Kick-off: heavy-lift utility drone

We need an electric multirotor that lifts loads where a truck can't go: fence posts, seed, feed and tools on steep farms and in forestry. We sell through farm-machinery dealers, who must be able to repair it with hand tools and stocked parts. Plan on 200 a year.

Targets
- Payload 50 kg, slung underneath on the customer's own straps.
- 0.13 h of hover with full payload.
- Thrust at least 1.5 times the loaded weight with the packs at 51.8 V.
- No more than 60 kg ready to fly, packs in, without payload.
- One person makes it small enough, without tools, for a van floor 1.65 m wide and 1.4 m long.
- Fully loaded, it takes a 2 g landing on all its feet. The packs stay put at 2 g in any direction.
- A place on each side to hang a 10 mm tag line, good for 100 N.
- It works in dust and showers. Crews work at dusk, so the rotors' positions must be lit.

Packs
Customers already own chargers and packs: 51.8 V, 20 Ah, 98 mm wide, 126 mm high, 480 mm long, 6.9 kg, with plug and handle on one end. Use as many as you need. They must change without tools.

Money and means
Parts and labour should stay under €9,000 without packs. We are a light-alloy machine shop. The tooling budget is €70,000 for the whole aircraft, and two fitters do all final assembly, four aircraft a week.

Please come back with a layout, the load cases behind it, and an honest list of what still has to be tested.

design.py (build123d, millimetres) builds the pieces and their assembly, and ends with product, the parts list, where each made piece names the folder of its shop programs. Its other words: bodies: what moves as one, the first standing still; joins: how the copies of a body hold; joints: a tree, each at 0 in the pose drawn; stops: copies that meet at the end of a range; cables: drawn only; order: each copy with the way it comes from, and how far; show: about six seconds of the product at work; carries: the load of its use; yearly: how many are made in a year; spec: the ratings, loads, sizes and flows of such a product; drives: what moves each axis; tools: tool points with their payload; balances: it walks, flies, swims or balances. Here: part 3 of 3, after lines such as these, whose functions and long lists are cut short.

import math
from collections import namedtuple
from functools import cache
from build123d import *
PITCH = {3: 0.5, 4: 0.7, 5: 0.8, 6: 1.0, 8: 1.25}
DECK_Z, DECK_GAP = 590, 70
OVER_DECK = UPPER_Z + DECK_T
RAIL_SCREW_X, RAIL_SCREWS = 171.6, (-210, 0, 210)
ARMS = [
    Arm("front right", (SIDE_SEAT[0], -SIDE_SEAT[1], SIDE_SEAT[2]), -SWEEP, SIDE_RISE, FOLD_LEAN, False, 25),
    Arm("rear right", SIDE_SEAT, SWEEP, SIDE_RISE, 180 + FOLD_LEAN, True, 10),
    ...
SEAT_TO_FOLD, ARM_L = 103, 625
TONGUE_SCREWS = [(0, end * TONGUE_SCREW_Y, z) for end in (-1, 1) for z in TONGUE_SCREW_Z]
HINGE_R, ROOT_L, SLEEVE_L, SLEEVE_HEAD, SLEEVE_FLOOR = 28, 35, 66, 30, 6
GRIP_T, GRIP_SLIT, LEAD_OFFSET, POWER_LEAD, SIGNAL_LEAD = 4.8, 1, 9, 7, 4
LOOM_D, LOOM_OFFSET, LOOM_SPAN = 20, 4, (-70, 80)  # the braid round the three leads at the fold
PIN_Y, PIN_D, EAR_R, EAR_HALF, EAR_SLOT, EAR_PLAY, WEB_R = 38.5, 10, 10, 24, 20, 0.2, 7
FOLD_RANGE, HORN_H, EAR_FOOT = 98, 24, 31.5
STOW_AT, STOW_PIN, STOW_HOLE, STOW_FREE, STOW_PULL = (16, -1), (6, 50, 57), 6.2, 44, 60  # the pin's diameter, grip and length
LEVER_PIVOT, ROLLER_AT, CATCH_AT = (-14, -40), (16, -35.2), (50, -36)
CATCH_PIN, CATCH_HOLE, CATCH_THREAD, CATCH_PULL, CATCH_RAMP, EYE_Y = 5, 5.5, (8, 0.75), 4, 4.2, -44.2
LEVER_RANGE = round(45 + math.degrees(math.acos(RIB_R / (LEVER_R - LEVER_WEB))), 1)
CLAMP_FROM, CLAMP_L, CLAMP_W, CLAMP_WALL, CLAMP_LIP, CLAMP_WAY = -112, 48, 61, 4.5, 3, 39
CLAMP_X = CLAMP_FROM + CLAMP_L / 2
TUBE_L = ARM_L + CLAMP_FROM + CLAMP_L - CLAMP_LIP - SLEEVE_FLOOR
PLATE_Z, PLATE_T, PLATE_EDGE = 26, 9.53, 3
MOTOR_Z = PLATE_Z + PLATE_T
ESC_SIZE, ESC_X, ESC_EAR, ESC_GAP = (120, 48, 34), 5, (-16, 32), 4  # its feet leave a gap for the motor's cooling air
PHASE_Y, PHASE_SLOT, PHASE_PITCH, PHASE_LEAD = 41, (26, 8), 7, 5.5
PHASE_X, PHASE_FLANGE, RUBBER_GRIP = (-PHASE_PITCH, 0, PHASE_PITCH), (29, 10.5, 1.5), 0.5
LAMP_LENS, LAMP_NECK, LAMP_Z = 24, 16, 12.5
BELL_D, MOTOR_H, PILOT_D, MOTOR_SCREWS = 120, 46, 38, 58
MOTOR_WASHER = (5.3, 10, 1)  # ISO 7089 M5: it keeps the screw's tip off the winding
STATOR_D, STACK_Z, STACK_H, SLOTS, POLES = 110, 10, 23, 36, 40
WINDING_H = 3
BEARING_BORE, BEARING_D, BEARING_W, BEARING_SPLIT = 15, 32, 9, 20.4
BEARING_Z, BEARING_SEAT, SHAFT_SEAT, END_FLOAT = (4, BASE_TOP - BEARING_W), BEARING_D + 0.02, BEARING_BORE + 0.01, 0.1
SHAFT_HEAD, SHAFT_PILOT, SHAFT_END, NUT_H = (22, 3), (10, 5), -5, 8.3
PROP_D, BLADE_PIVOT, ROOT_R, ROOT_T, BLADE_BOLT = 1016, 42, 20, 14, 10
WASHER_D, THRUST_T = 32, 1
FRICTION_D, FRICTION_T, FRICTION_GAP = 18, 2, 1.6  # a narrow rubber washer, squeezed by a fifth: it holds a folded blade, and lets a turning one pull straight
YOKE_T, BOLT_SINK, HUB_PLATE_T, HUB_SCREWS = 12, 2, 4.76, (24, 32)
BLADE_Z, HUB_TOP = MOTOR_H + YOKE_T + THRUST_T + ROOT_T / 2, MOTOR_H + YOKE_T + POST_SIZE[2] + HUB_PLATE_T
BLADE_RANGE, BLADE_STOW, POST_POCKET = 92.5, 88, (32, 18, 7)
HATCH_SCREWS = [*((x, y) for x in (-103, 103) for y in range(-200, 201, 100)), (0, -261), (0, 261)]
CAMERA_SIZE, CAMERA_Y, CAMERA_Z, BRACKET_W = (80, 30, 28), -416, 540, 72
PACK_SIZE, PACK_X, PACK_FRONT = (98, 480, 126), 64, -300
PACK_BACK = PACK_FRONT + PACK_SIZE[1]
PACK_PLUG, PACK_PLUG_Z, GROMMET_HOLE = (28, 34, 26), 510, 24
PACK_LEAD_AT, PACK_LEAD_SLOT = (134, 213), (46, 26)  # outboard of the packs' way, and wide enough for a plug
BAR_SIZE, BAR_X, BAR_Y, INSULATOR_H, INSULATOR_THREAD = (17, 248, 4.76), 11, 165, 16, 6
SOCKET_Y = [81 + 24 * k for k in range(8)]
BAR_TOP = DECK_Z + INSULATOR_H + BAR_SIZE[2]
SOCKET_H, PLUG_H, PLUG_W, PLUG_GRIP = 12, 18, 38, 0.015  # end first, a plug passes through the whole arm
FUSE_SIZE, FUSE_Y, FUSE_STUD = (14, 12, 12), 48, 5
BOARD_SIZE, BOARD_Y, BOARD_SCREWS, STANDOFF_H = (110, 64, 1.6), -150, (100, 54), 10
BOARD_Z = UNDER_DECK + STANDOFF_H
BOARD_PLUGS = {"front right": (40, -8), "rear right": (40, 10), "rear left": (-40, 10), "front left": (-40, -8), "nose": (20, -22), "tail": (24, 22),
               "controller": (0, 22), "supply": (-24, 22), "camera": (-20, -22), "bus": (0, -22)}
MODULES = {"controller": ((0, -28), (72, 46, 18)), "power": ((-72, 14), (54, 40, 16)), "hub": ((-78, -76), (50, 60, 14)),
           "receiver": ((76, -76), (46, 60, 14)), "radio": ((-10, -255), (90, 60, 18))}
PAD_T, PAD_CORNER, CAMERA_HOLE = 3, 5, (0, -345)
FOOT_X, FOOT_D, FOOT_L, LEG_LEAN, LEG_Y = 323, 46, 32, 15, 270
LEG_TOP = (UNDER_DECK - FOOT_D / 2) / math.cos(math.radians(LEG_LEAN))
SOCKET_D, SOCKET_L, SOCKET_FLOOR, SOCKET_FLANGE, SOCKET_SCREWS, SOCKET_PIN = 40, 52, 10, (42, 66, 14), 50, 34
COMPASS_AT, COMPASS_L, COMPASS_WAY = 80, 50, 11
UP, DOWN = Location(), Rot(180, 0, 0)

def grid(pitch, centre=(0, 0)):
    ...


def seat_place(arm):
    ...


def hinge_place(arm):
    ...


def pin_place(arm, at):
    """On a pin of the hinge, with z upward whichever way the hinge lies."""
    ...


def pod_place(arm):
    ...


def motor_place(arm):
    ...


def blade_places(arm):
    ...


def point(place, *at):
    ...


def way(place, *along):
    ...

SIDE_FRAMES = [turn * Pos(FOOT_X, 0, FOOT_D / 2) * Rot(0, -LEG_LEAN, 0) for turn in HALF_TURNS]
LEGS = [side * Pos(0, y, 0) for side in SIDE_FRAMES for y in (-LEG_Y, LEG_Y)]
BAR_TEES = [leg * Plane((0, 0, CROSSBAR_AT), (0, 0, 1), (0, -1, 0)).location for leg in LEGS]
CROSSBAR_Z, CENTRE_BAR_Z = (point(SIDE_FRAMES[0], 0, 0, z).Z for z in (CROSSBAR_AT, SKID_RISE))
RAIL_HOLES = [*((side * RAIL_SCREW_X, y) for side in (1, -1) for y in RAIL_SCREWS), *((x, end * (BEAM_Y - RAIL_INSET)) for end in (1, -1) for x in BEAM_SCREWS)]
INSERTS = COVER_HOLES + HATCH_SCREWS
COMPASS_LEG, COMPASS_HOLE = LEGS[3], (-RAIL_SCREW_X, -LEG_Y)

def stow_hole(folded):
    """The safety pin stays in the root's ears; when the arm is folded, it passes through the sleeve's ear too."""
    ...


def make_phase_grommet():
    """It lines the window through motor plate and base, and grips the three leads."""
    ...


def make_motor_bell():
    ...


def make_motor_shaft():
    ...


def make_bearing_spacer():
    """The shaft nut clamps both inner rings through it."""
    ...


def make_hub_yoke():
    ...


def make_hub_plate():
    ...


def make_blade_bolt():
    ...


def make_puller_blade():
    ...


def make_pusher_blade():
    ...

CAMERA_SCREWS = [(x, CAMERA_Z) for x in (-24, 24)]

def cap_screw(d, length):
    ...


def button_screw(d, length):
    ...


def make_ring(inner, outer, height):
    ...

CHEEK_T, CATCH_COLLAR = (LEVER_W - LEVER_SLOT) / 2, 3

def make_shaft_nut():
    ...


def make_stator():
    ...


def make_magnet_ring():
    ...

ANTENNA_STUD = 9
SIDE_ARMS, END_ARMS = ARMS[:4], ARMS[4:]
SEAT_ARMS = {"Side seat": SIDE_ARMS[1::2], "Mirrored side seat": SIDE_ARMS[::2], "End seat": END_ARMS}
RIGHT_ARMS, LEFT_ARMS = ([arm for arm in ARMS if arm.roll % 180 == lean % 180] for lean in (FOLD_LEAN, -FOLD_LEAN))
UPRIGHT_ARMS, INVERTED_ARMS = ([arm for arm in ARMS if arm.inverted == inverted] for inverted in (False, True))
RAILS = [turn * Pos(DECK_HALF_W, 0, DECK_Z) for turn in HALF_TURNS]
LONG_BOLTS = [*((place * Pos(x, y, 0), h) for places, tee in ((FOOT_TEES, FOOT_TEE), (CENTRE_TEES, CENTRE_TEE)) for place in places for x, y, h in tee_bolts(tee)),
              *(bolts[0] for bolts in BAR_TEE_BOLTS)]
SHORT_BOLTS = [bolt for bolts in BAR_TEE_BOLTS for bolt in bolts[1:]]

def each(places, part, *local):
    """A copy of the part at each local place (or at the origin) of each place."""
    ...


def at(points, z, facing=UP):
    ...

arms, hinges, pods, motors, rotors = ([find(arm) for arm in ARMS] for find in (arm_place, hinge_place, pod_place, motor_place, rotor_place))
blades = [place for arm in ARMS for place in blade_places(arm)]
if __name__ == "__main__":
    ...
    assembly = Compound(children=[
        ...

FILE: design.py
        *each(pods, cap_screw(5, 16), *at(grid((MOTOR_SCREWS, MOTOR_SCREWS)), PLATE_Z - MOTOR_WASHER[2], DOWN)),  # Motor screw
        *each(pods, make_phase_grommet(), Pos(0, PHASE_Y, PLATE_Z - PHASE_FLANGE[2])),  # Phase grommet
        *each(motors, make_stator()),  # Stator
        *each(motors, make_ring(BEARING_SPLIT, BEARING_D, BEARING_W), *[Pos(0, 0, z) for z in BEARING_Z]),  # Bearing outer ring
        *each(rotors, make_ring(BEARING_BORE, BEARING_SPLIT, BEARING_W), *[Pos(0, 0, z) for z in BEARING_Z]),  # Bearing inner ring
        *each(rotors, make_bearing_spacer(), Pos(0, 0, BEARING_Z[0] + BEARING_W)),  # Bearing spacer
        *each(rotors, make_motor_shaft()),  # Motor shaft
        *each(rotors, make_shaft_nut(), Pos(0, 0, BEARING_Z[0]) * DOWN),  # Shaft nut
        *each(rotors, make_motor_bell()),  # Motor bell
        *each(rotors, make_magnet_ring()),  # Magnet ring
        # Propellers
        *each(rotors, make_hub_yoke(), Pos(0, 0, MOTOR_H)),  # Hub yoke
        *each(rotors, make_hub_plate(), Pos(0, 0, HUB_TOP - HUB_PLATE_T)),  # Hub plate
        *each(rotors, button_screw(5, 40), *at(grid(HUB_SCREWS), HUB_TOP)),  # Hub screw
        *each(blades, make_blade_bolt(), Pos(0, 0, HUB_TOP - BLADE_Z)),  # Blade bolt
        *each(blades, make_ring(BLADE_BOLT + 0.2, WASHER_D, THRUST_T), Pos(0, 0, -ROOT_T / 2 - THRUST_T)),  # Thrust washer
        *each(blades, make_ring(BLADE_BOLT + 0.2, FRICTION_D, FRICTION_T), Pos(0, 0, ROOT_T / 2)),  # Friction washer
        *each([place for arm in UPRIGHT_ARMS for place in blade_places(arm)], make_puller_blade()),  # Puller blade
        *each([place for arm in INVERTED_ARMS for place in blade_places(arm)], make_pusher_blade()),  # Pusher blade
    ])


# ---------------------------------------------------------------- product
def numbered(name, *numbers):
    return [f"{name}-{n}" for n in numbers]


def every(name, count):
    return numbered(name, *range(1, count + 1))


def several(name, arm, count, among=ARMS):
    """The copies of a piece that belong to one arm."""
    return [f"{name}-{among.index(arm) * count + n + 1}" for n in range(count)]


def one(name, arm):
    return several(name, arm, 1)[0]


def handed(kind, arm):
    name, among = ("Right", RIGHT_ARMS) if arm in RIGHT_ARMS else ("Left", LEFT_ARMS)
    return several(f"{name} {kind}", arm, 1, among)[0]


def seat_of(arm):
    return next(several(name, arm, 1, among)[0] for name, among in SEAT_ARMS.items() if arm in among)


def blades_of(arm):
    return several("Pusher blade", arm, 2, INVERTED_ARMS) if arm.inverted else several("Puller blade", arm, 2, UPRIGHT_ARMS)


def parts(arm, counts):
    return [copy for name, count in counts.items() for copy in several(name, arm, count)]


def arm_bodies(arm):
    return {
        f"{arm.name} arm": [handed("arm tube", arm), *parts(arm, {
            "Hinge sleeve": 1, "Hinge bush": 1, "Sleeve screw": 2, "Tube clamp": 1, "Pinch screw": 2, "Tube screw": 2, "Motor plate": 1, "Plate screw": 4,
            "Speed controller": 1, "Controller screw": 2, "Pod cover": 1, "Pod screw": 4, "Lamp hood": 1, "Hood screw": 2, "Arm lamp": 1,
            "Motor base": 1, "Motor washer": 4, "Motor screw": 4, "Phase grommet": 1, "Stator": 1, "Bearing outer ring": 2})],
        f"{arm.name} rotor": parts(arm, {"Motor bell": 1, "Motor shaft": 1, "Shaft nut": 1, "Magnet ring": 1, "Bearing inner ring": 2, "Bearing spacer": 1,
                                         "Hub yoke": 1, "Hub plate": 1, "Hub screw": 4, "Blade bolt": 2, "Thrust washer": 2, "Friction washer": 2}),
        **{f"{arm.name} blade {n}": [copy] for n, copy in enumerate(blades_of(arm), 1)},
        f"{arm.name} lever": parts(arm, {"Lock lever": 1, "Lock roller": 1, "Roller axle": 1, "Axle nut": 1, "Lever dowel": 1, "Catch body": 1}),
        f"{arm.name} catch": [one("Catch plunger", arm)],
        f"{arm.name} stow pin": [one("Safety pin", arm)],
    }


def arm_joins(arm):
    def pair(a, b, how):
        return [one(a, arm), one(b, arm), how]
    return [
        [seat_of(arm), handed("stub", arm), "glue"], [one("Lead grip", arm), seat_of(arm), "press"], pair("Joint shim", "Hinge root", "glue"),
        [one("Hinge root", arm), handed("stub", arm), "glue"], [one("Hinge sleeve", arm), handed("arm tube", arm), "glue"],
        [one("Tube clamp", arm), handed("arm tube", arm), "clamp"], pair("Hinge bush", "Hinge sleeve", "press"),
        pair("Phase grommet", "Motor plate", "press"), pair("Stator", "Motor base", "glue"), pair("Magnet ring", "Motor bell", "glue"), pair("Motor shaft", "Motor bell", "press"),
        [several("Bearing outer ring", arm, 2)[1], one("Motor base", arm), "glue"],
        *([ring, one("Motor shaft", arm), "press"] for ring in several("Bearing inner ring", arm, 2)),
        pair("Lever dowel", "Lock lever", "press"), *([dowel, seat_of(arm), "press"] for dowel in several("Seat dowel", arm, 2)),
    ]


def unlocked(arm):
    """Catch and pin pulled, lever open, and the propeller turned into line with its arm."""
    return {f"{arm.name} catch": CATCH_PULL, f"{arm.name} stow": STOW_FREE, f"{arm.name} lock": LEVER_RANGE, f"{arm.name} rotor": -arm.blades}

def arm_joints(arm):
    name, hinge, catch, stow = arm.name, hinge_place(arm), pin_place(arm, CATCH_AT), pin_place(arm, stow_hole(True))
    first = {"nose": ARMS[0], "tail": ARMS[2]}.get(name)  # the side arm that must be folded out of the way
    before = {**unlocked(first), f"{first.name} fold": FOLD_RANGE} if first else {}
    return [
        {"name": f"{name} lock", "type": "hinge", "on": "frame", "moves": f"{name} lever", "at": point(hinge, *LEVER_PIVOT), "axis": way(hinge, 0, 0, -1),
         "range": [0, LEVER_RANGE], "after": {f"{name} catch": CATCH_PULL}, "holds_by": [one("Catch plunger", arm), one("Hinge sleeve", arm)]},
        {"name": f"{name} catch", "type": "slide", "on": f"{name} lever", "moves": f"{name} catch", "at": catch.position, "axis": way(catch, 0, 0, 1),
         "range": [0, CATCH_PULL], "holds_by": [one("Catch plunger", arm), one("Catch body", arm)]},
        {"name": f"{name} stow", "type": "slide", "on": "frame", "moves": f"{name} stow pin", "at": stow.position, "axis": way(stow, 0, 0, 1),
         "range": [0, STOW_PULL], "comes_out": True},
        # The roller holds the open arm, and the safety pin the folded one
        {"name": f"{name} fold", "type": "hinge", "on": "frame", "moves": f"{name} arm", "at": point(hinge, 0, PIN_Y), "axis": way(hinge, 0, 0, 1),
         "range": [0, FOLD_RANGE], "after": {**before, **unlocked(arm)}, "holds_by": [one("Lock roller", arm), one("Hinge sleeve", arm)]},
        {"name": f"{name} rotor", "type": "hinge", "on": f"{name} arm", "moves": f"{name} rotor", "at": motor_place(arm).position, "axis": way(motor_place(arm), 0, 0, 1)},
        *({"name": f"{name} blade {n + 1}", "type": "hinge", "on": f"{name} rotor", "moves": f"{name} blade {n + 1}", "at": place.position, "axis": way(place, 0, 0, 1),
           "range": [-BLADE_RANGE, BLADE_RANGE], "holds_by": [several("Friction washer", arm, 2)[n], blades_of(arm)[n]]} for n, place in enumerate(blade_places(arm))),
    ]


def arm_stops(arm):
    root, sleeve, lever = (one(name, arm) for name in ("Hinge root", "Hinge sleeve", "Lock lever"))
    return [
        {"joint": f"{arm.name} fold", "at": 0, "between": [sleeve, one("Joint shim", arm)]},
        {"joint": f"{arm.name} fold", "at": FOLD_RANGE, "between": [sleeve, root]},
        {"joint": f"{arm.name} lock", "at": 0, "between": [one("Lock roller", arm), sleeve]},
        {"joint": f"{arm.name} lock", "at": LEVER_RANGE, "between": [lever, root]},
        *({"joint": f"{arm.name} catch", "at": end, "between": [one("Catch plunger", arm), one("Catch body", arm)]} for end in (0, CATCH_PULL)),
        {"joint": f"{arm.name} stow", "at": 0, "between": [one("Safety pin", arm), root]},
        *({"joint": f"{arm.name} blade {n}", "at": angle, "between": [copy, one("Hub yoke", arm)]} for n, copy in enumerate(blades_of(arm), 1) for angle in (-BLADE_RANGE, BLADE_RANGE)),
    ]


def cable(d, finish, corners):
    """A cable through (body, point) corners, each rounded to three diameters; a point that comes with its direction is no corner."""
    corners = [(body, Vector(p), *given) for body, p, *given in corners]
    ways = [(b[1] - a[1]).normalized() for a, b in zip(corners, corners[1:])]
    through = [[*corners[0], ways[0]]]
    for (body, p, *given), a, b in zip(corners[1:], ways, ways[1:]):
        reach = 3 * d * math.tan(math.radians(a.get_angle(b)) / 2)
        through += [[body, p, *given]] if given else [[body, p - a * reach, a], [body, p + b * reach, b]] if reach > 1 else [[body, p, b]]
    return {"d": d, "finish": finish, "through": [*through, [*corners[-1], ways[-1]]]}


def on(body, *points):
    return [(body, p) for p in points]


PLUG_Z, SIGNAL_Z, LINK_Z, BOARD_TOP = BAR_TOP + SOCKET_H + PLUG_H / 2, 646, 600, BOARD_Z + BOARD_SIZE[2]
ARM_SOCKETS = {"nose": (0, 1), "front left": (1, -1), "front right": (2, 1), "rear left": (3, -1), "rear right": (4, 1), "tail": (7, -1)}  # socket, side
SLACK_SPAN, SLACK_TURNS, ESC_FACE = (-510, -120), 4, ESC_X - ESC_SIZE[0] / 2
HUB_TOP_Z = DECK_Z + MODULES["hub"][1][2]
RED, BLACK = "red rubber", "black rubber"


def board_plug(name, z=BOARD_TOP):
    return BOARD_PLUGS[name][0], BOARD_Y + BOARD_PLUGS[name][1], z


def slack(pod, y, z):
    """The leads lie in loose turns in the tube, which give up 90 mm; folding takes 60."""
    (start, end), quarters = SLACK_SPAN, 4 * SLACK_TURNS
    step, points = (end - start) / quarters, []
    for k in range(quarters + 1):
        across = math.pi / 2 * (0 < k < quarters)
        points.append((point(pod, start + k * step, y, z), way(pod, step, -z * across, y * across).normalized()))
        y, z = -z, y
    return points


def through_fold(arm, y=0, z=0):
    pod, (start, end) = pod_place(arm), LOOM_SPAN
    return [*on("frame", *(point(pod, x - ARM_L, y, z) for x in (start, -ROOT_L))), *on(f"{arm.name} arm", *(point(pod, x - ARM_L, y, z) for x in (SLEEVE_L, end)))]


def down_the_arm(arm, y, z, end_z):
    """From the grip in the seat, through the braid at the fold, to the speed controller."""
    pod, body, bundled = pod_place(arm), f"{arm.name} arm", LOOM_OFFSET / LEAD_OFFSET
    return [("frame", point(pod, -SEAT_TO_FOLD - ARM_L, y, z)), *through_fold(arm, y * bundled, z * bundled),
            *((body, *turn) for turn in slack(pod, y, z)), *on(body, point(pod, CLAMP_X + 6, y, z), point(pod, ESC_FACE, y, end_z))]


def arm_cables(arm):
    pod, body, (socket, side) = pod_place(arm), f"{arm.name} arm", ARM_SOCKETS[arm.name]
    end, flip = math.copysign(1, arm.seat[1]), -1 if arm.inverted else 1
    cables = [cable(LOOM_D, "black nylon braid", through_fold(arm))]
    for j, colour in ((1, RED), (-1, BLACK)):
        y, across = SOCKET_Y[socket] + end * j * 4.5, end * j * side * flip * LEAD_OFFSET
        if arm in SIDE_ARMS:
            entry = point(pod, -165 - 5 * j - ARM_L, across, LEAD_OFFSET)
            lane = [(entry.X, y, PLUG_Z)]
        else:
            entry = point(pod, -170 - ARM_L, across, LEAD_OFFSET)
            lane = [(side * (58 - 4.5 * j), y, PLUG_Z), (side * (58 - 4.5 * j), end * 298, PLUG_Z)]
        cables.append(cable(POWER_LEAD, colour, on("frame", (side * PLUG_W / 2, y, PLUG_Z), *lane, entry) + down_the_arm(arm, across, LEAD_OFFSET, LEAD_OFFSET)))
    over = point(pod, -215 - ARM_L, LEAD_OFFSET, -LEAD_OFFSET)
    lane = [board_plug(arm.name), board_plug(arm.name, SIGNAL_Z), (over.X, over.Y, SIGNAL_Z), point(pod, -160 - ARM_L, LEAD_OFFSET, -LEAD_OFFSET)]
    cables.append(cable(SIGNAL_LEAD, "grey rubber", on("frame", *lane) + down_the_arm(arm, LEAD_OFFSET, -LEAD_OFFSET, -4)))
    for x, colour in zip(PHASE_X, (RED, "yellow rubber", "blue rubber")):
        corners = [(x, ESC_SIZE[1] / 2, 6), (x, PHASE_Y, 6), (x, PHASE_Y, MOTOR_Z + STACK_Z - WINDING_H)]
        cables.append(cable(PHASE_LEAD, colour, on(body, *(point(pod, *p) for p in corners))))
    lamp = MOTOR_Z + LAMP_Z - 3
    corners = [(CLAMP_FROM + 9.4, 0, lamp), (-92, 0, lamp), (-80, 0, PLATE_Z + 3), (-54, 0, PLATE_Z + 3)]
    return [*cables, cable(2.5, BLACK, on(body, *(point(pod, *p) for p in corners)))]


def pack_cables(side, socket_y, data_way):
    """From a pack's plug outward, up through the deck beside the bay, and in under the arm leads; the data lead goes on to the CAN hub."""
    (x, y), plug_x, plug_y, under, over = PACK_LEAD_AT, PACK_X + PACK_PLUG[0] / 2, PACK_BACK + PACK_PLUG[2] / 2, 616, 624
    cables = []
    for dy, colour in ((4.5, RED), (-4.5, BLACK)):
        corners = [(plug_x, plug_y + dy, PACK_PLUG_Z), (x, y + dy, PACK_PLUG_Z), (x, y + dy, under), (80, socket_y + dy, under), (48, socket_y + dy, PLUG_Z), (PLUG_W / 2, socket_y + dy, PLUG_Z)]
        cables.append(cable(8, colour, on("frame", *((side * cx, cy, cz) for cx, cy, cz in corners))))
    corners = [(side * plug_x, plug_y - 4, PACK_PLUG_Z + 11), (side * x, y - 12, PACK_PLUG_Z + 11), (side * x, y - 12, over), *((*p, over) for p in data_way), (*data_way[-1], HUB_TOP_Z)]
    return [*cables, cable(3, "grey rubber", on("frame", *corners))]


def compass_cable():
    """Up the leg, beside its two bolts, and through socket, deck and rail to the CAN hub."""
    up_the_leg = [(6, 6, COMPASS_AT + COMPASS_L), (6, 6, LEG_TOP - SOCKET_PIN + 6), (0, 0, LEG_TOP - SOCKET_FLOOR - 2), (0, 0, LEG_TOP + 16)]
    return cable(3, "grey rubber", on("frame", *(point(COMPASS_LEG, *p) for p in up_the_leg), (-148, -LEG_Y, 603), (-148, -92, LINK_Z), (-103, -92, LINK_Z)))


def frame_cables():
    bar_end, bar_z, fuse_z = BAR_Y - BAR_SIZE[1] / 2, BAR_TOP - BAR_SIZE[2] / 2, BAR_TOP + FUSE_SIZE[2] / 2
    cables = [*pack_cables(-1, SOCKET_Y[5], [(-110, 150), (-110, -20), (-90, -56)]), *pack_cables(1, SOCKET_Y[6], [(60, 20), (-66, -56)]), compass_cable()]
    for x, start, z, y, colour in ((BAR_X, FUSE_Y - FUSE_SIZE[1] / 2, fuse_z, 12, RED), (-BAR_X, bar_end, bar_z, 24, BLACK)):
        cables.append(cable(2.5, colour, on("frame", (x, start, z), (x, y, z), (-30, y, LINK_Z), (-45, y, LINK_Z))))
    links = [[(-62, -6), (-62, -24), (-36, -24)], [(-20, -51), (-20, -70), (-53, -70)], [(20, -51), (20, -70), (53, -70)], [(-78, -106), (-78, -240), (-55, -240)]]
    cables += [cable(4, "grey rubber", on("frame", *((x, y, LINK_Z) for x, y in link))) for link in links]
    hole, over, stud = CAMERA_HOLE[1], 620, OVER_DECK - ANTENNA_STUD
    runs = [
        [(0, -51, LINK_Z), (0, -72, LINK_Z), (0, -96, over), board_plug("controller", over), board_plug("controller")],
        [(-60, 14, DECK_Z + MODULES["power"][1][2]), (-60, 14, over), board_plug("supply", over), board_plug("supply")],
        [(-66, -96, HUB_TOP_Z), (-66, -96, over + 4), board_plug("bus", over + 4), board_plug("bus")],
        [board_plug("camera"), board_plug("camera", over), (-66, -205, over), (-66, -295, 604), (-3, -315, 604), (-3, hole, 604), (-3, hole, CAMERA_Z), (-2, CAMERA_Y, CAMERA_Z)],
        [(3, -285, 604), (3, hole, 604), (3, hole, CAMERA_Z), (2, CAMERA_Y, CAMERA_Z)],
    ]
    cables += [cable(3, BLACK, on("frame", *run)) for run in runs]
    x = RAIL_SCREW_X
    feeders = [
        [(-x, -LEG_Y, stud), (-x, -LEG_Y, 614), (-110, -LEG_Y, 614), (-80, -LEG_Y, 602), (-55, -LEG_Y, 602)], [(x, -LEG_Y, stud), (x, -LEG_Y, 602), (35, -LEG_Y, 602)],
        [(-x, LEG_Y, stud), (-x, LEG_Y, LINK_Z), (-140, LEG_Y, LINK_Z), (-120, 296, LINK_Z), (150, 296, LINK_Z), (150, -76, LINK_Z), (99, -76, LINK_Z)],
        [(x, LEG_Y, stud), (x, LEG_Y, 604), (155, LEG_Y, 604), (155, -92, LINK_Z), (99, -92, LINK_Z)],
    ]
    return cables + [cable(2.5, "grey rubber", on("frame", *feeder)) for feeder in feeders]


ABOVE, BELOW = (0, 0, 1), (0, 0, -1)


def put(copies, start=None, travel=30):
    step = {"put": [copies] if isinstance(copies, str) else copies}
    return {**step, "from": start, "travel": travel} if start is not None else step


def group(name, steps, start, travel):
    return [{"group": name, "steps": steps}, put(f"@{name}", start, travel)]


def gear_steps():
    steps = [put(every("Leg socket", 4), BELOW), put(every("Socket screw", 8), ABOVE, 95)]
    for k, leg in enumerate(LEGS, 1):
        steps += [put(f"Leg-{k}", way(leg, 0, 0, -1), 50), put(f"Leg screw-{k}", way(leg, 1, 0, 0), 50)]
    steps += [put("Compass-1", way(COMPASS_LEG, 0, 0, -1), COMPASS_AT + COMPASS_L)]
    steps += [put(f"Right bar tee-{k}", way(tee, 0, 0, 1)) for k, tee in enumerate(BAR_TEES[:2], 1)]
    steps += [put(f"Left bar tee-{k}", way(tee, 0, 0, -1)) for k, tee in enumerate(BAR_TEES[2:], 3)]
    steps += [put(every("Crossbar", 2), (0, 1, 0)), put(numbered("Left bar tee", 1, 2) + numbered("Right bar tee", 3, 4), (0, 1, 0))]
    for k, side in enumerate(SIDE_FRAMES):
        outward = way(side, 1, 0, 0)
        steps += [put(numbered("Foot tee", 4 * k + 2, 4 * k + 4), -outward), put(f"Skid-{k + 1}", outward), put(numbered("Foot tee", 4 * k + 1, 4 * k + 3), outward)]
    steps += [put(numbered("Centre tee", 2, 4), BELOW), put("Centre bar-1", ABOVE), put(numbered("Centre tee", 1, 3), ABOVE)]
    bolts = every("Tee bolt", len(LONG_BOLTS)) + every("Crossbar bolt", len(SHORT_BOLTS))
    for k, (bolt, (place, _)) in enumerate(zip(bolts, LONG_BOLTS + SHORT_BOLTS), 1):
        steps += [put(bolt, way(place, 0, 0, 1), 50), put(f"Tee nut-{k}", way(place, 0, 0, -1), 15)]
    return [*steps, put(numbered("Foot", 1, 4), (0, -1, 0), 35), put(numbered("Foot", 2, 3), (0, 1, 0), 35)]


def from_both_sides(name, arm, along):
    return [put(screw, along * side, 15) for screw, side in zip(several(name, arm, 2), (1, -1))]


def root_steps(arm):
    hinge = hinge_place(arm)
    return group(f"{arm.name} root", [
        put(handed("stub", arm)), put(one("Hinge root", arm), way(hinge, 1, 0, 0), 40), *from_both_sides("Root screw", arm, way(hinge, 0, 0, 1)),
        put(one("Joint shim", arm), way(hinge, 1, 0, 0), 20), put(seat_of(arm), way(hinge, -1, 0, 0), 55),
        *from_both_sides("Stub screw", arm, way(seat_place(arm), 0, -1, 0)), put(several("Seat dowel", arm, 2), BELOW, 15)], ABOVE, 80)


def arm_steps(arm):
    hinge, pod, pin = hinge_place(arm), pod_place(arm), way(pin_place(arm, CATCH_AT), 0, 0, 1)
    out, top, side = way(pod, 1, 0, 0), way(pod, 0, 0, 1), way(pod, 0, -1, 0)

    def add_on(name, count, start, travel=30):
        return put(several(name, arm, count), start, travel)

    bearings = list(zip(several("Bearing outer ring", arm, 2), several("Bearing inner ring", arm, 2)))
    axis = way(hinge, 0, 0, 1)
    bell = group(f"{arm.name} bell", [put(one("Motor bell", arm)), add_on("Motor shaft", 1, top, 65), add_on("Magnet ring", 1, -top, 60)], top, 50)
    motor = group(f"{arm.name} motor", [put(one("Motor base", arm)), put(list(bearings[0]), -top), add_on("Bearing spacer", 1, top), put(list(bearings[1]), top), add_on("Stator", 1, top, 35),
                                        *bell, add_on("Shaft nut", 1, -top)], top, 30)
    built = group(f"{arm.name} boom", [
        put(one("Hinge sleeve", arm)), add_on("Hinge bush", 1, pin, 45), put(handed("arm tube", arm), out, 65), *from_both_sides("Sleeve screw", arm, axis),
        add_on("Tube clamp", 1, out, 50), *from_both_sides("Tube screw", arm, side), add_on("Pinch screw", 2, side, 45), add_on("Motor plate", 1, top), add_on("Plate screw", 4, top),
        *motor, add_on("Motor washer", 4, -top), add_on("Motor screw", 4, -top), add_on("Phase grommet", 1, -top), add_on("Speed controller", 1, -top), add_on("Controller screw", 2, -top, 40),
        add_on("Arm lamp", 1, top), add_on("Lamp hood", 1, top), add_on("Hood screw", 2, top), add_on("Pod cover", 1, -top, 65), add_on("Pod screw", 4, -top, 65)], out, 30)
    lever = group(f"{arm.name} latch", [put(one("Lock lever", arm)), add_on("Lock roller", 1, way(hinge, 0, 1, 0), 20), add_on("Roller axle", 1, axis, 45),
                                        add_on("Axle nut", 1, -axis, 15)], way(hinge, 0.24, -0.97, 0), 30)
    return [
        *built, add_on("Hinge pin", 1, pin, 65), add_on("Hinge nut", 1, -pin, 20), *lever, add_on("Lever dowel", 1, pin, 45),
        put(parts(arm, {"Catch body": 1, "Catch plunger": 1}), pin, 20), add_on("Safety pin", 1, pin, 65), add_on("Lead grip", 1, -out, 15),
        add_on("Hub yoke", 1, top), add_on("Thrust washer", 2, top), put(blades_of(arm), top), add_on("Friction washer", 2, top), add_on("Hub plate", 1, top),
        add_on("Hub screw", 4, top, 45), add_on("Blade bolt", 2, top, 40),
    ]


def rail_steps(k):
    """The rail is pushed in from the side, until its web lies on the tongues of two seats."""
    outward = way(RAILS[k], 1, 0, 0)
    return group(f"rail {k + 1}", [put(f"Side rail-{k + 1}"), put(f"Side hook-{k + 1}", outward), put(numbered("Hook screw", 2 * k + 1, 2 * k + 2), -outward, 40)], outward, 30)


RAIL_SCREW_COPIES, UNDER_RAILS = every("Rail screw", 2 * len(RAIL_HOLES)), len(RAILS) * len(RAIL_SCREWS)
ORDER = [
    put("Lower deck-1"), put(every("Clinch nut", 2), ABOVE), put(every("Standoff", 4), BELOW), put("Grommet-1", ABOVE), put(every("Battery pad", 2), BELOW),
    put(every("End beam", 2), ABOVE), put(RAIL_SCREW_COPIES[UNDER_RAILS:len(RAIL_HOLES)], BELOW),
    *(step for arm in ARMS for step in root_steps(arm)),
    put(every("End panel", 2), BELOW, 80), put("Camera bracket-1", BELOW), put(every("Lower seat screw", 24), BELOW),
    *rail_steps(0), *rail_steps(1), put(RAIL_SCREW_COPIES[:UNDER_RAILS], BELOW),
    *(put(several("Tongue screw", rail, len(TONGUE_SCREWS), RAILS), way(rail, 1, 0, 0), 15) for rail in RAILS),
    {"put": ["Cable bush-1"], "path": [[0, 0, 15], [30, 0, 0], [0, 0, 70]]},
    put(["Camera-1", "Status lamp-1"], (0, -1, 0)), put(every("Camera screw", 2), (0, 1, 0)),
    put(every("Spacer", 6), ABOVE),
    *group("tray", [put("Battery tray-1"), put("Battery guide-1", ABOVE), put(every("Guide screw", 2), BELOW),
                    put("Thin pad-3", (1, 0, 0)), put("Thin pad-4", (-1, 0, 0))], BELOW, 30),
    put(every("Tray screw", 6), BELOW), *gear_steps(),
    put(every("Insulator", 4), ABOVE), put(every("Insulator screw", 4), BELOW),
    *group("bus", [put(every("Bus bar", 2)), put([*every("Power socket", 8), "Feed fuse-1"], ABOVE)], ABOVE, 30), put(every("Bar screw", 4), ABOVE),
    put("Signal board-1", ABOVE), put(every("Board screw", 4), ABOVE), put("Damping pad-1", ABOVE),
    put(["Flight controller-1", "Power unit-1", "CAN hub-1", "Satellite receiver-1", "Radio-1"], ABOVE),
    # The upper deck closes the frame before any arm hangs on it; the leads are plugged through its opening
    *group("lid", [put("Upper deck-1"), put(every("Deck insert", len(INSERTS)), BELOW)], ABOVE, 30),
    put(every("Deck screw", 30) + RAIL_SCREW_COPIES[len(RAIL_HOLES):], ABOVE),
    *(step for arm in ARMS for step in arm_steps(arm)),
    {"put": ["Power plug-8"], "path": [[0, 0, 12], [0, -40, 0], [0, 0, 60]]}, put(every("Power plug", 7), ABOVE, 60), put(every("Pack grommet", 2), BELOW),
    put(every("Link antenna", 2) + every("Satellite antenna", 2), ABOVE), put(every("End cover", 2), ABOVE, 100), put(every("Cover screw", 8), ABOVE, 45),
    put("Hatch gasket-1", ABOVE), put("Hatch-1", ABOVE), put(every("Hatch screw", len(HATCH_SCREWS)), ABOVE),
    {"group": "gate", "steps": [put("Battery gate-1"), put(every("Thin pad", 2), BELOW), put(every("Gate rubber", 2), (0, -1, 0))]},
    put(every("Battery", 2), (0, 1, 0), 790), {"put": ["@gate"], "path": [[0, 35, 0], [0, 0, -30], [0, 290, 0]]},
    put(every("Thumb screw", 2), BELOW), put(every("Battery plug", 2), (0, 1, 0)),
]

AL, AL_HARD, AL_SHEET, AL_TUBE = "aluminium 6061-T6", "aluminium 7075-T6", "aluminium 5052-H32", "aluminium 6063-T6"
ANODISED, NYLON, STAINLESS = "#1c1d21 anodised aluminium", "#17181b plastic", "stainless steel"
MADE = [
    (AL, ANODISED, ["Lower deck", "Upper deck", "Spacer", "Side seat", "Mirrored side seat", "End seat", "Right stub", "Left stub", "Tube clamp", "Motor plate", "Motor base", "Motor bell",
                    "Side hook", "Leg socket", "Leg", "Crossbar", "Centre bar", "Skid"]),
    (AL_HARD, ANODISED, ["Hinge root", "Hinge sleeve", "Lock lever", "Hub yoke", "Hub plate"]),
    (AL_SHEET, ANODISED, ["End panel", "Battery tray", "Battery gate", "Camera bracket"]),
    (AL_TUBE, ANODISED, ["Side rail", "End beam"]),
    ("PA6-GF30", NYLON, ["Pod cover", "Lamp hood", "Foot tee", "Centre tee", "Right bar tee", "Left bar tee"]),
    ("ASA", "#aeb2c0 plastic", ["End cover", "Hatch"]),
    ("stainless steel 420", STAINLESS, ["Hinge pin", "Blade bolt", "Lock roller", "Roller axle", "Motor shaft"]),
    ("stainless steel 303", STAINLESS, ["Bearing spacer"]), ("stainless steel 304", STAINLESS, ["Joint shim"]),
    ("rubber EPDM", "black rubber", ["Foot", "Lead grip", "Phase grommet", "Gate rubber"]), ("foam", "black rubber", ["Hatch gasket", "Damping pad", "Battery pad", "Thin pad"]),
    ("acetal (POM)", NYLON, ["Battery guide"]), ("copper", "tin", ["Bus bar"]), ("FR4", "green plastic", ["Signal board"]),
]
# Screws without a lock nut, and the blade bolts, are set with thread locker; the cross screws work in shear and are only snugged
SCREWS = {
    "ISO7380 M3x6": ["Board screw"], "ISO7380 M3x8": ["Hood screw"], "ISO7380 M4x6": ["Cover screw", "Hatch screw", "Insulator screw"],
    "ISO7380 M4x8": ["Camera screw"], "ISO7380 M4x10": ["Guide screw"],
    "ISO7380 M5x6": ["Sleeve screw"], "ISO7380 M5x8": ["Rail screw", "Root screw"], "ISO7380 M5x10": ["Tube screw"],
    "ISO7380 M5x12": ["Lower seat screw", "Deck screw", "Tray screw", "Tongue screw"], "ISO7380 M5x18": ["Plate screw"],
    "ISO7380 M5x40": ["Leg screw", "Hub screw"], "ISO7380 M5x45": ["Tee bolt"],
    "ISO4762 M4x8": ["Pod screw"], "ISO4762 M4x10": ["Bar screw"], "ISO4762 M4x12": ["Controller screw"],
    "ISO4762 M5x10": ["Stub screw"], "ISO4762 M5x12": ["Hook screw"], "ISO4762 M5x16": ["Socket screw", "Motor screw"], "ISO7089 M5": ["Motor washer"],
    "ISO4762 M5x20": ["Pinch screw"], "ISO4762 M5x35": ["Crossbar bolt"], "ISO2338 4x8": ["Seat dowel"],
    "ISO7040 M5": ["Tee nut"], "ISO7040 M6": ["Axle nut"], "ISO7040 M8": ["Hinge nut"], "STANDOFF M4x4": ["Deck insert"], "CLINCH M5": ["Clinch nut"], "STANDOFF M3x10": ["Standoff"],
    "BEARING 6002": ["Bearing outer ring", "Bearing inner ring"],
}
BRIGHT_SCREWS = ("Crossbar bolt", "Tee nut", "Hinge nut", "Seat dowel", "Deck insert", "Bearing outer ring", "Bearing inner ring", "Clinch nut", "Standoff")


def thread(male, d, start, end, pitch=None):
    return {"male": male, "d": d, "pitch": pitch or PITCH[d], "from": start, "to": end}


def unit(name, grams, finish=NYLON, material="ABS", threads=None):
    return {"bought": name, "grams": grams, "finish": finish, "material": material, **({"threads": threads} if threads else {})}


STUD = [thread(True, 6, (0, 0, 0), (0, 0, -ANTENNA_STUD))]
MOTOR = "frameless brushless outrunner motor 110 x 23, 36 slots, 40 poles, 85 rpm/V, 52 V"
CAMERA = "FPV camera with floodlights and green status lamp 12 V 6 W"
CATCH = "sprung index plunger M8 x 0.75, pin 5 x 4"
BOUGHT = {
    **{f"{hand} blade": unit(f"40 inch folding propeller blade, {hand.lower()}, solid carbon-filled nylon with steel root bush", 175, NYLON, "carbon-filled nylon") for hand in ("Puller", "Pusher")},
    **{f"{hand} arm tube": unit(f"carbon fibre tube 45 x 41 x {TUBE_L:.0f}, half of its plies crossed at 45 degrees, drilled {hand.lower()}-hand", 230, "#202226 paint", "carbon fibre") for hand in ("Right", "Left")},
    "Stator": unit(MOTOR, 520, "copper", "copper"),
    "Magnet ring": unit(MOTOR, 230, "#1c1d21 paint", "steel"),
    "Speed controller": unit("potted field-oriented speed controller 52 V 200 A with CAN and PWM inputs, telemetry, 1.5 m leads and lamp output", 330, ANODISED, "aluminium"),
    "Arm lamp": unit("LED navigation lamp 12 V 2 W", 12, "#a9d4ff plastic", "PC"),
    "Shaft nut": unit("self-locking shaft nut GUK M15x1 with nylon ring", 13, STAINLESS, "stainless steel", [thread(False, 15, (0, 0, 0), (0, 0, NUT_H), 1)]),
    "Thrust washer": unit("PTFE washer 10.2 x 32 x 1", 2, "white plastic", "PTFE"),
    "Friction washer": unit("EPDM washer 10.2 x 18 x 2, 60 Shore A", 0.4, "black rubber", "rubber EPDM"),
    "Lever dowel": unit("hardened stainless dowel pin ISO 8734 6 m6 x 30", 6.6, STAINLESS, "stainless steel"),
    "Hinge bush": unit("plain bush 10 x 12 x 19", 5, "bronze", "bronze"),
    "Safety pin": unit(f"ball lock pin {STOW_PIN[0]} x {STOW_PIN[1]}", 18, "blackened steel", "stainless steel"),
    "Catch body": unit(CATCH, 3, "blackened steel", "stainless steel", [thread(True, CATCH_THREAD[0], (0, 0, 0), (0, 0, -CHEEK_T), CATCH_THREAD[1])]),
    "Catch plunger": unit(CATCH, 4, "blackened steel", "stainless steel"),
    "Battery": unit("lithium polymer pack 14S 51.8 V 20 Ah 25 C with BMS protection, current shunt, CAN port, fuse, thermistor and switch", 6900, "#8e8c94 plastic"),
    "Battery plug": unit("anti-spark battery plug, 2 poles of 180 A (400 A peak) and 4 data pins", 45, NYLON, "PA6"),
    "Power socket": unit("keyed power socket 2-pole 180 A, 400 A peak", 16, "yellow plastic", "PA6"),
    "Power plug": unit("keyed power plug 2-pole 180 A, 400 A peak", 24, "yellow plastic", "PA6"),
    "Feed fuse": unit("stud-mounted fuse holder with fuse 5 A 80 V DC", 8, NYLON, "PBT-GF30 V0"),
    "Insulator": unit("bus bar insulator M4 x 16", 5, "red plastic", "PBT-GF30 V0",
                      [thread(False, 4, (0, 0, 0), (0, 0, INSULATOR_THREAD)), thread(False, 4, (0, 0, INSULATOR_H), (0, 0, INSULATOR_H - INSULATOR_THREAD))]),
    "Flight controller": unit("flight controller with two IMUs and barometer 5 V 3 W", 90, ANODISED, "aluminium"),
    "Power unit": unit("power and measuring unit, 60 V in, current-limited outputs 12 V 3 A, 12 V 2 A and 5 V 3 A", 55, ANODISED, "aluminium"),
    "CAN hub": unit("CAN hub 12 V 1 W", 45), "Satellite receiver": unit("dual-antenna RTK receiver 5 V 2 W", 50),
    "Compass": unit("potted CAN compass in a rubber sleeve 5 V 0.2 W", 25, "black rubber", "rubber"),
    "Radio": unit("fan-cooled radio and video link 12 V 8 W", 110),
    "Link antenna": unit("whip antenna 2.4 GHz", 18, threads=STUD), "Satellite antenna": unit("helix GNSS antenna", 22, threads=STUD),
    "Camera": unit(CAMERA, 85, threads=[thread(False, 4, (x, 0, 0), (x, -9, 0)) for x, _ in CAMERA_SCREWS]), "Status lamp": unit(CAMERA, 3, "#35f06a plastic", "PC"),
    "Thumb screw": unit("knurled thumb screw M5 x 10 with locking patch", 14, STAINLESS, "stainless steel", [thread(True, 5, (0, 0, 0), (0, 0, -10))]),
    "Grommet": unit("rubber grommet 24 x 19", 2, "black rubber", "rubber"), "Pack grommet": unit("slit oval rubber grommet 46 x 26", 5, "black rubber", "rubber"),
    "Cable bush": unit("slit rubber cable bush 11 x 8 x 7", 1, "black rubber", "rubber"),
}
PIECES = {
    **{name: {"folder": name.lower().replace(" ", "_"), "material": material, "finish": finish} for material, finish, names in MADE for name in names},
    **{name: {"bought": size, "finish": STAINLESS if name in BRIGHT_SCREWS else "black stainless steel"} for size, names in SCREWS.items() for name in names},
    **BOUGHT,
}
# One rotor reaches its peak from packs at 51.8 V; all six together reach it on full packs, and 3,590 rpm and 287 N at 51.8 V
PAYLOAD_KG, HOVER_TORQUE, PEAK_TORQUE, TOP_RPM, PEAK_THRUST = 50, 7.1, 14.7, 3814, 324


def together(seconds, values, arms=ARMS, **more):
    return {"move": {f"{arm.name} {joint}": value for arm in arms for joint, value in values(arm).items()}, "seconds": seconds, **more}


SHOW = [
    together(0.8, lambda arm: {"rotor": 400}, steady=True, light=True),
    together(1.4, lambda arm: {"rotor": 1940}, steady=True, light=True),
    together(0.9, lambda arm: {"rotor": 2700 if arm.inverted else 3000}, steady=True, light=True),
    together(0.7, lambda arm: {"rotor": 9 * 360 + 90 - arm.blades}),
    together(0.6, lambda arm: {"blade 1": BLADE_STOW, "blade 2": -BLADE_STOW, "catch": CATCH_PULL, "stow": STOW_FREE}),
    together(0.4, lambda arm: {"lock": LEVER_RANGE}),
    together(1.0, lambda arm: {"fold": FOLD_RANGE}, SIDE_ARMS),
    together(0.3, lambda arm: {"stow": 0, "lock": 0}, SIDE_ARMS),
    together(0.8, lambda arm: {"fold": FOLD_RANGE}, END_ARMS),
    together(0.3, lambda arm: {"stow": 0, "lock": 0, "catch": 0}),
]

product = {
    "name": "Heavy-lift utility hexacopter",
    "yearly": 200,
    "pieces": PIECES,
    "bodies": {"frame": ["Lower deck-1"], **{body: copies for arm in ARMS for body, copies in arm_bodies(arm).items()}},
    "joins": [
        *(join for arm in ARMS for join in arm_joins(arm)),
        *([copy, "Lower deck-1", "press"] for copy in every("Clinch nut", 2) + every("Standoff", 4)),
        *([copy, "Upper deck-1", "press"] for copy in every("Deck insert", len(INSERTS))),
        # Stuck on with double-sided tape, which peels off for a change
        *([copy, "Lower deck-1", "glue"] for copy in ["Damping pad-1", "Power unit-1", "CAN hub-1", "Satellite receiver-1", "Radio-1", *every("Battery pad", 2)]),
        ["Flight controller-1", "Damping pad-1", "glue"], ["Hatch gasket-1", "Upper deck-1", "glue"],
        *([pad, host, "glue"] for pad, host in zip(every("Thin pad", 4), 2 * ["Battery gate-1"] + 2 * ["Battery tray-1"])),
        *([copy, "Battery gate-1", "glue"] for copy in every("Gate rubber", 2)),
        ["Compass-1", "Leg-4", "press"], ["Cable bush-1", "Side rail-2", "press"], ["Feed fuse-1", "Bus bar-2", "solder"],
        *([socket, bar, "solder"] for socket in every("Power socket", 8) for bar in every("Bus bar", 2)),
        # The plugs are held by their sprung contacts, and are pulled by hand
        *([f"Power plug-{n}", f"Power socket-{n}", "press"] for n in range(1, 9)),
        *([f"Battery plug-{n}", f"Battery-{n}", "press"] for n in (1, 2)),
        *([f"Foot-{n}", f"Skid-{(n + 1) // 2}", "press"] for n in range(1, 5)),
    ],
    "joints": [joint for arm in ARMS for joint in arm_joints(arm)],
    "stops": [stop for arm in ARMS for stop in arm_stops(arm)],
    "drives": [{"joint": f"{arm.name} rotor", "by": [one("Stator", arm), one("Magnet ring", arm)], "rated": HOVER_TORQUE, "peak": PEAK_TORQUE, "speed": TOP_RPM * 6, "brake": False}
               for arm in ARMS],
    # The load is slung from the bars with straps, which belong to the cargo
    "tools": [{"on": "Centre bar-1", "at": [0, 0, CENTRE_BAR_Z], "payload_kg": PAYLOAD_KG}],
    "carries": [{"on": ["Centre bar-1", *every("Crossbar", 2)], "newtons": round(PAYLOAD_KG * 9.81)}],
    "balances": True,  # it flies
    # 51.8 V, 265 A in loaded hover and 800 A at full thrust: two packs, each behind its own fuse, BMS and switch, by 6 AWG pairs to the bus bars.
    #   Each motor: bus bars, keyed plug, 8 AWG pair (44 A, 133 A peak), speed controller in the pod, three 10 AWG phase leads, stator.
    #   The leads are potted into the speed controller; their plugs pass through tube, fold and seat, so an arm comes off at its hinge pin.
    #   Each pack reports its current, charge, cell voltages and temperature by a data lead to the CAN hub.
    # Power unit: fed from the bus bars through the 5 A fuse on the plus bar. Its three outputs are limited one by one.
    # 12 V, 3 A: signal board, with a resettable fuse for the camera and for each arm lamp (signal cable, through the speed controller, lamp lead).
    # 12 V, 2 A: CAN hub, radio with its fan.
    # 5 V, 3 A: flight controller, satellite receiver, compass.
    # Throttle: two ways, each with its own latched plug, that need no supply on the signal board: CAN from the hub, which also brings back
    #   each motor's current, speed and temperature, and PWM from the flight controller. Either one keeps the motors running.
    #   The rotors have no brake or encoder: position comes from the phase currents.
    # Stop: the remote disarms, a controller without a command stops, and the packs' switches cut the supply.
    "cables": [*frame_cables(), *(lead for arm in ARMS for lead in arm_cables(arm))],
    "order": ORDER,
    "show": SHOW,
    "spec": {"grams": 47800,
             "volts": 51.8, "watts": 13800, "run_hours": 0.13,
             "loads": [{"on": one("Hub plate", arm), "newtons": PEAK_THRUST, "way": ABOVE} for arm in (ARMS[0], ARMS[4])]},
}
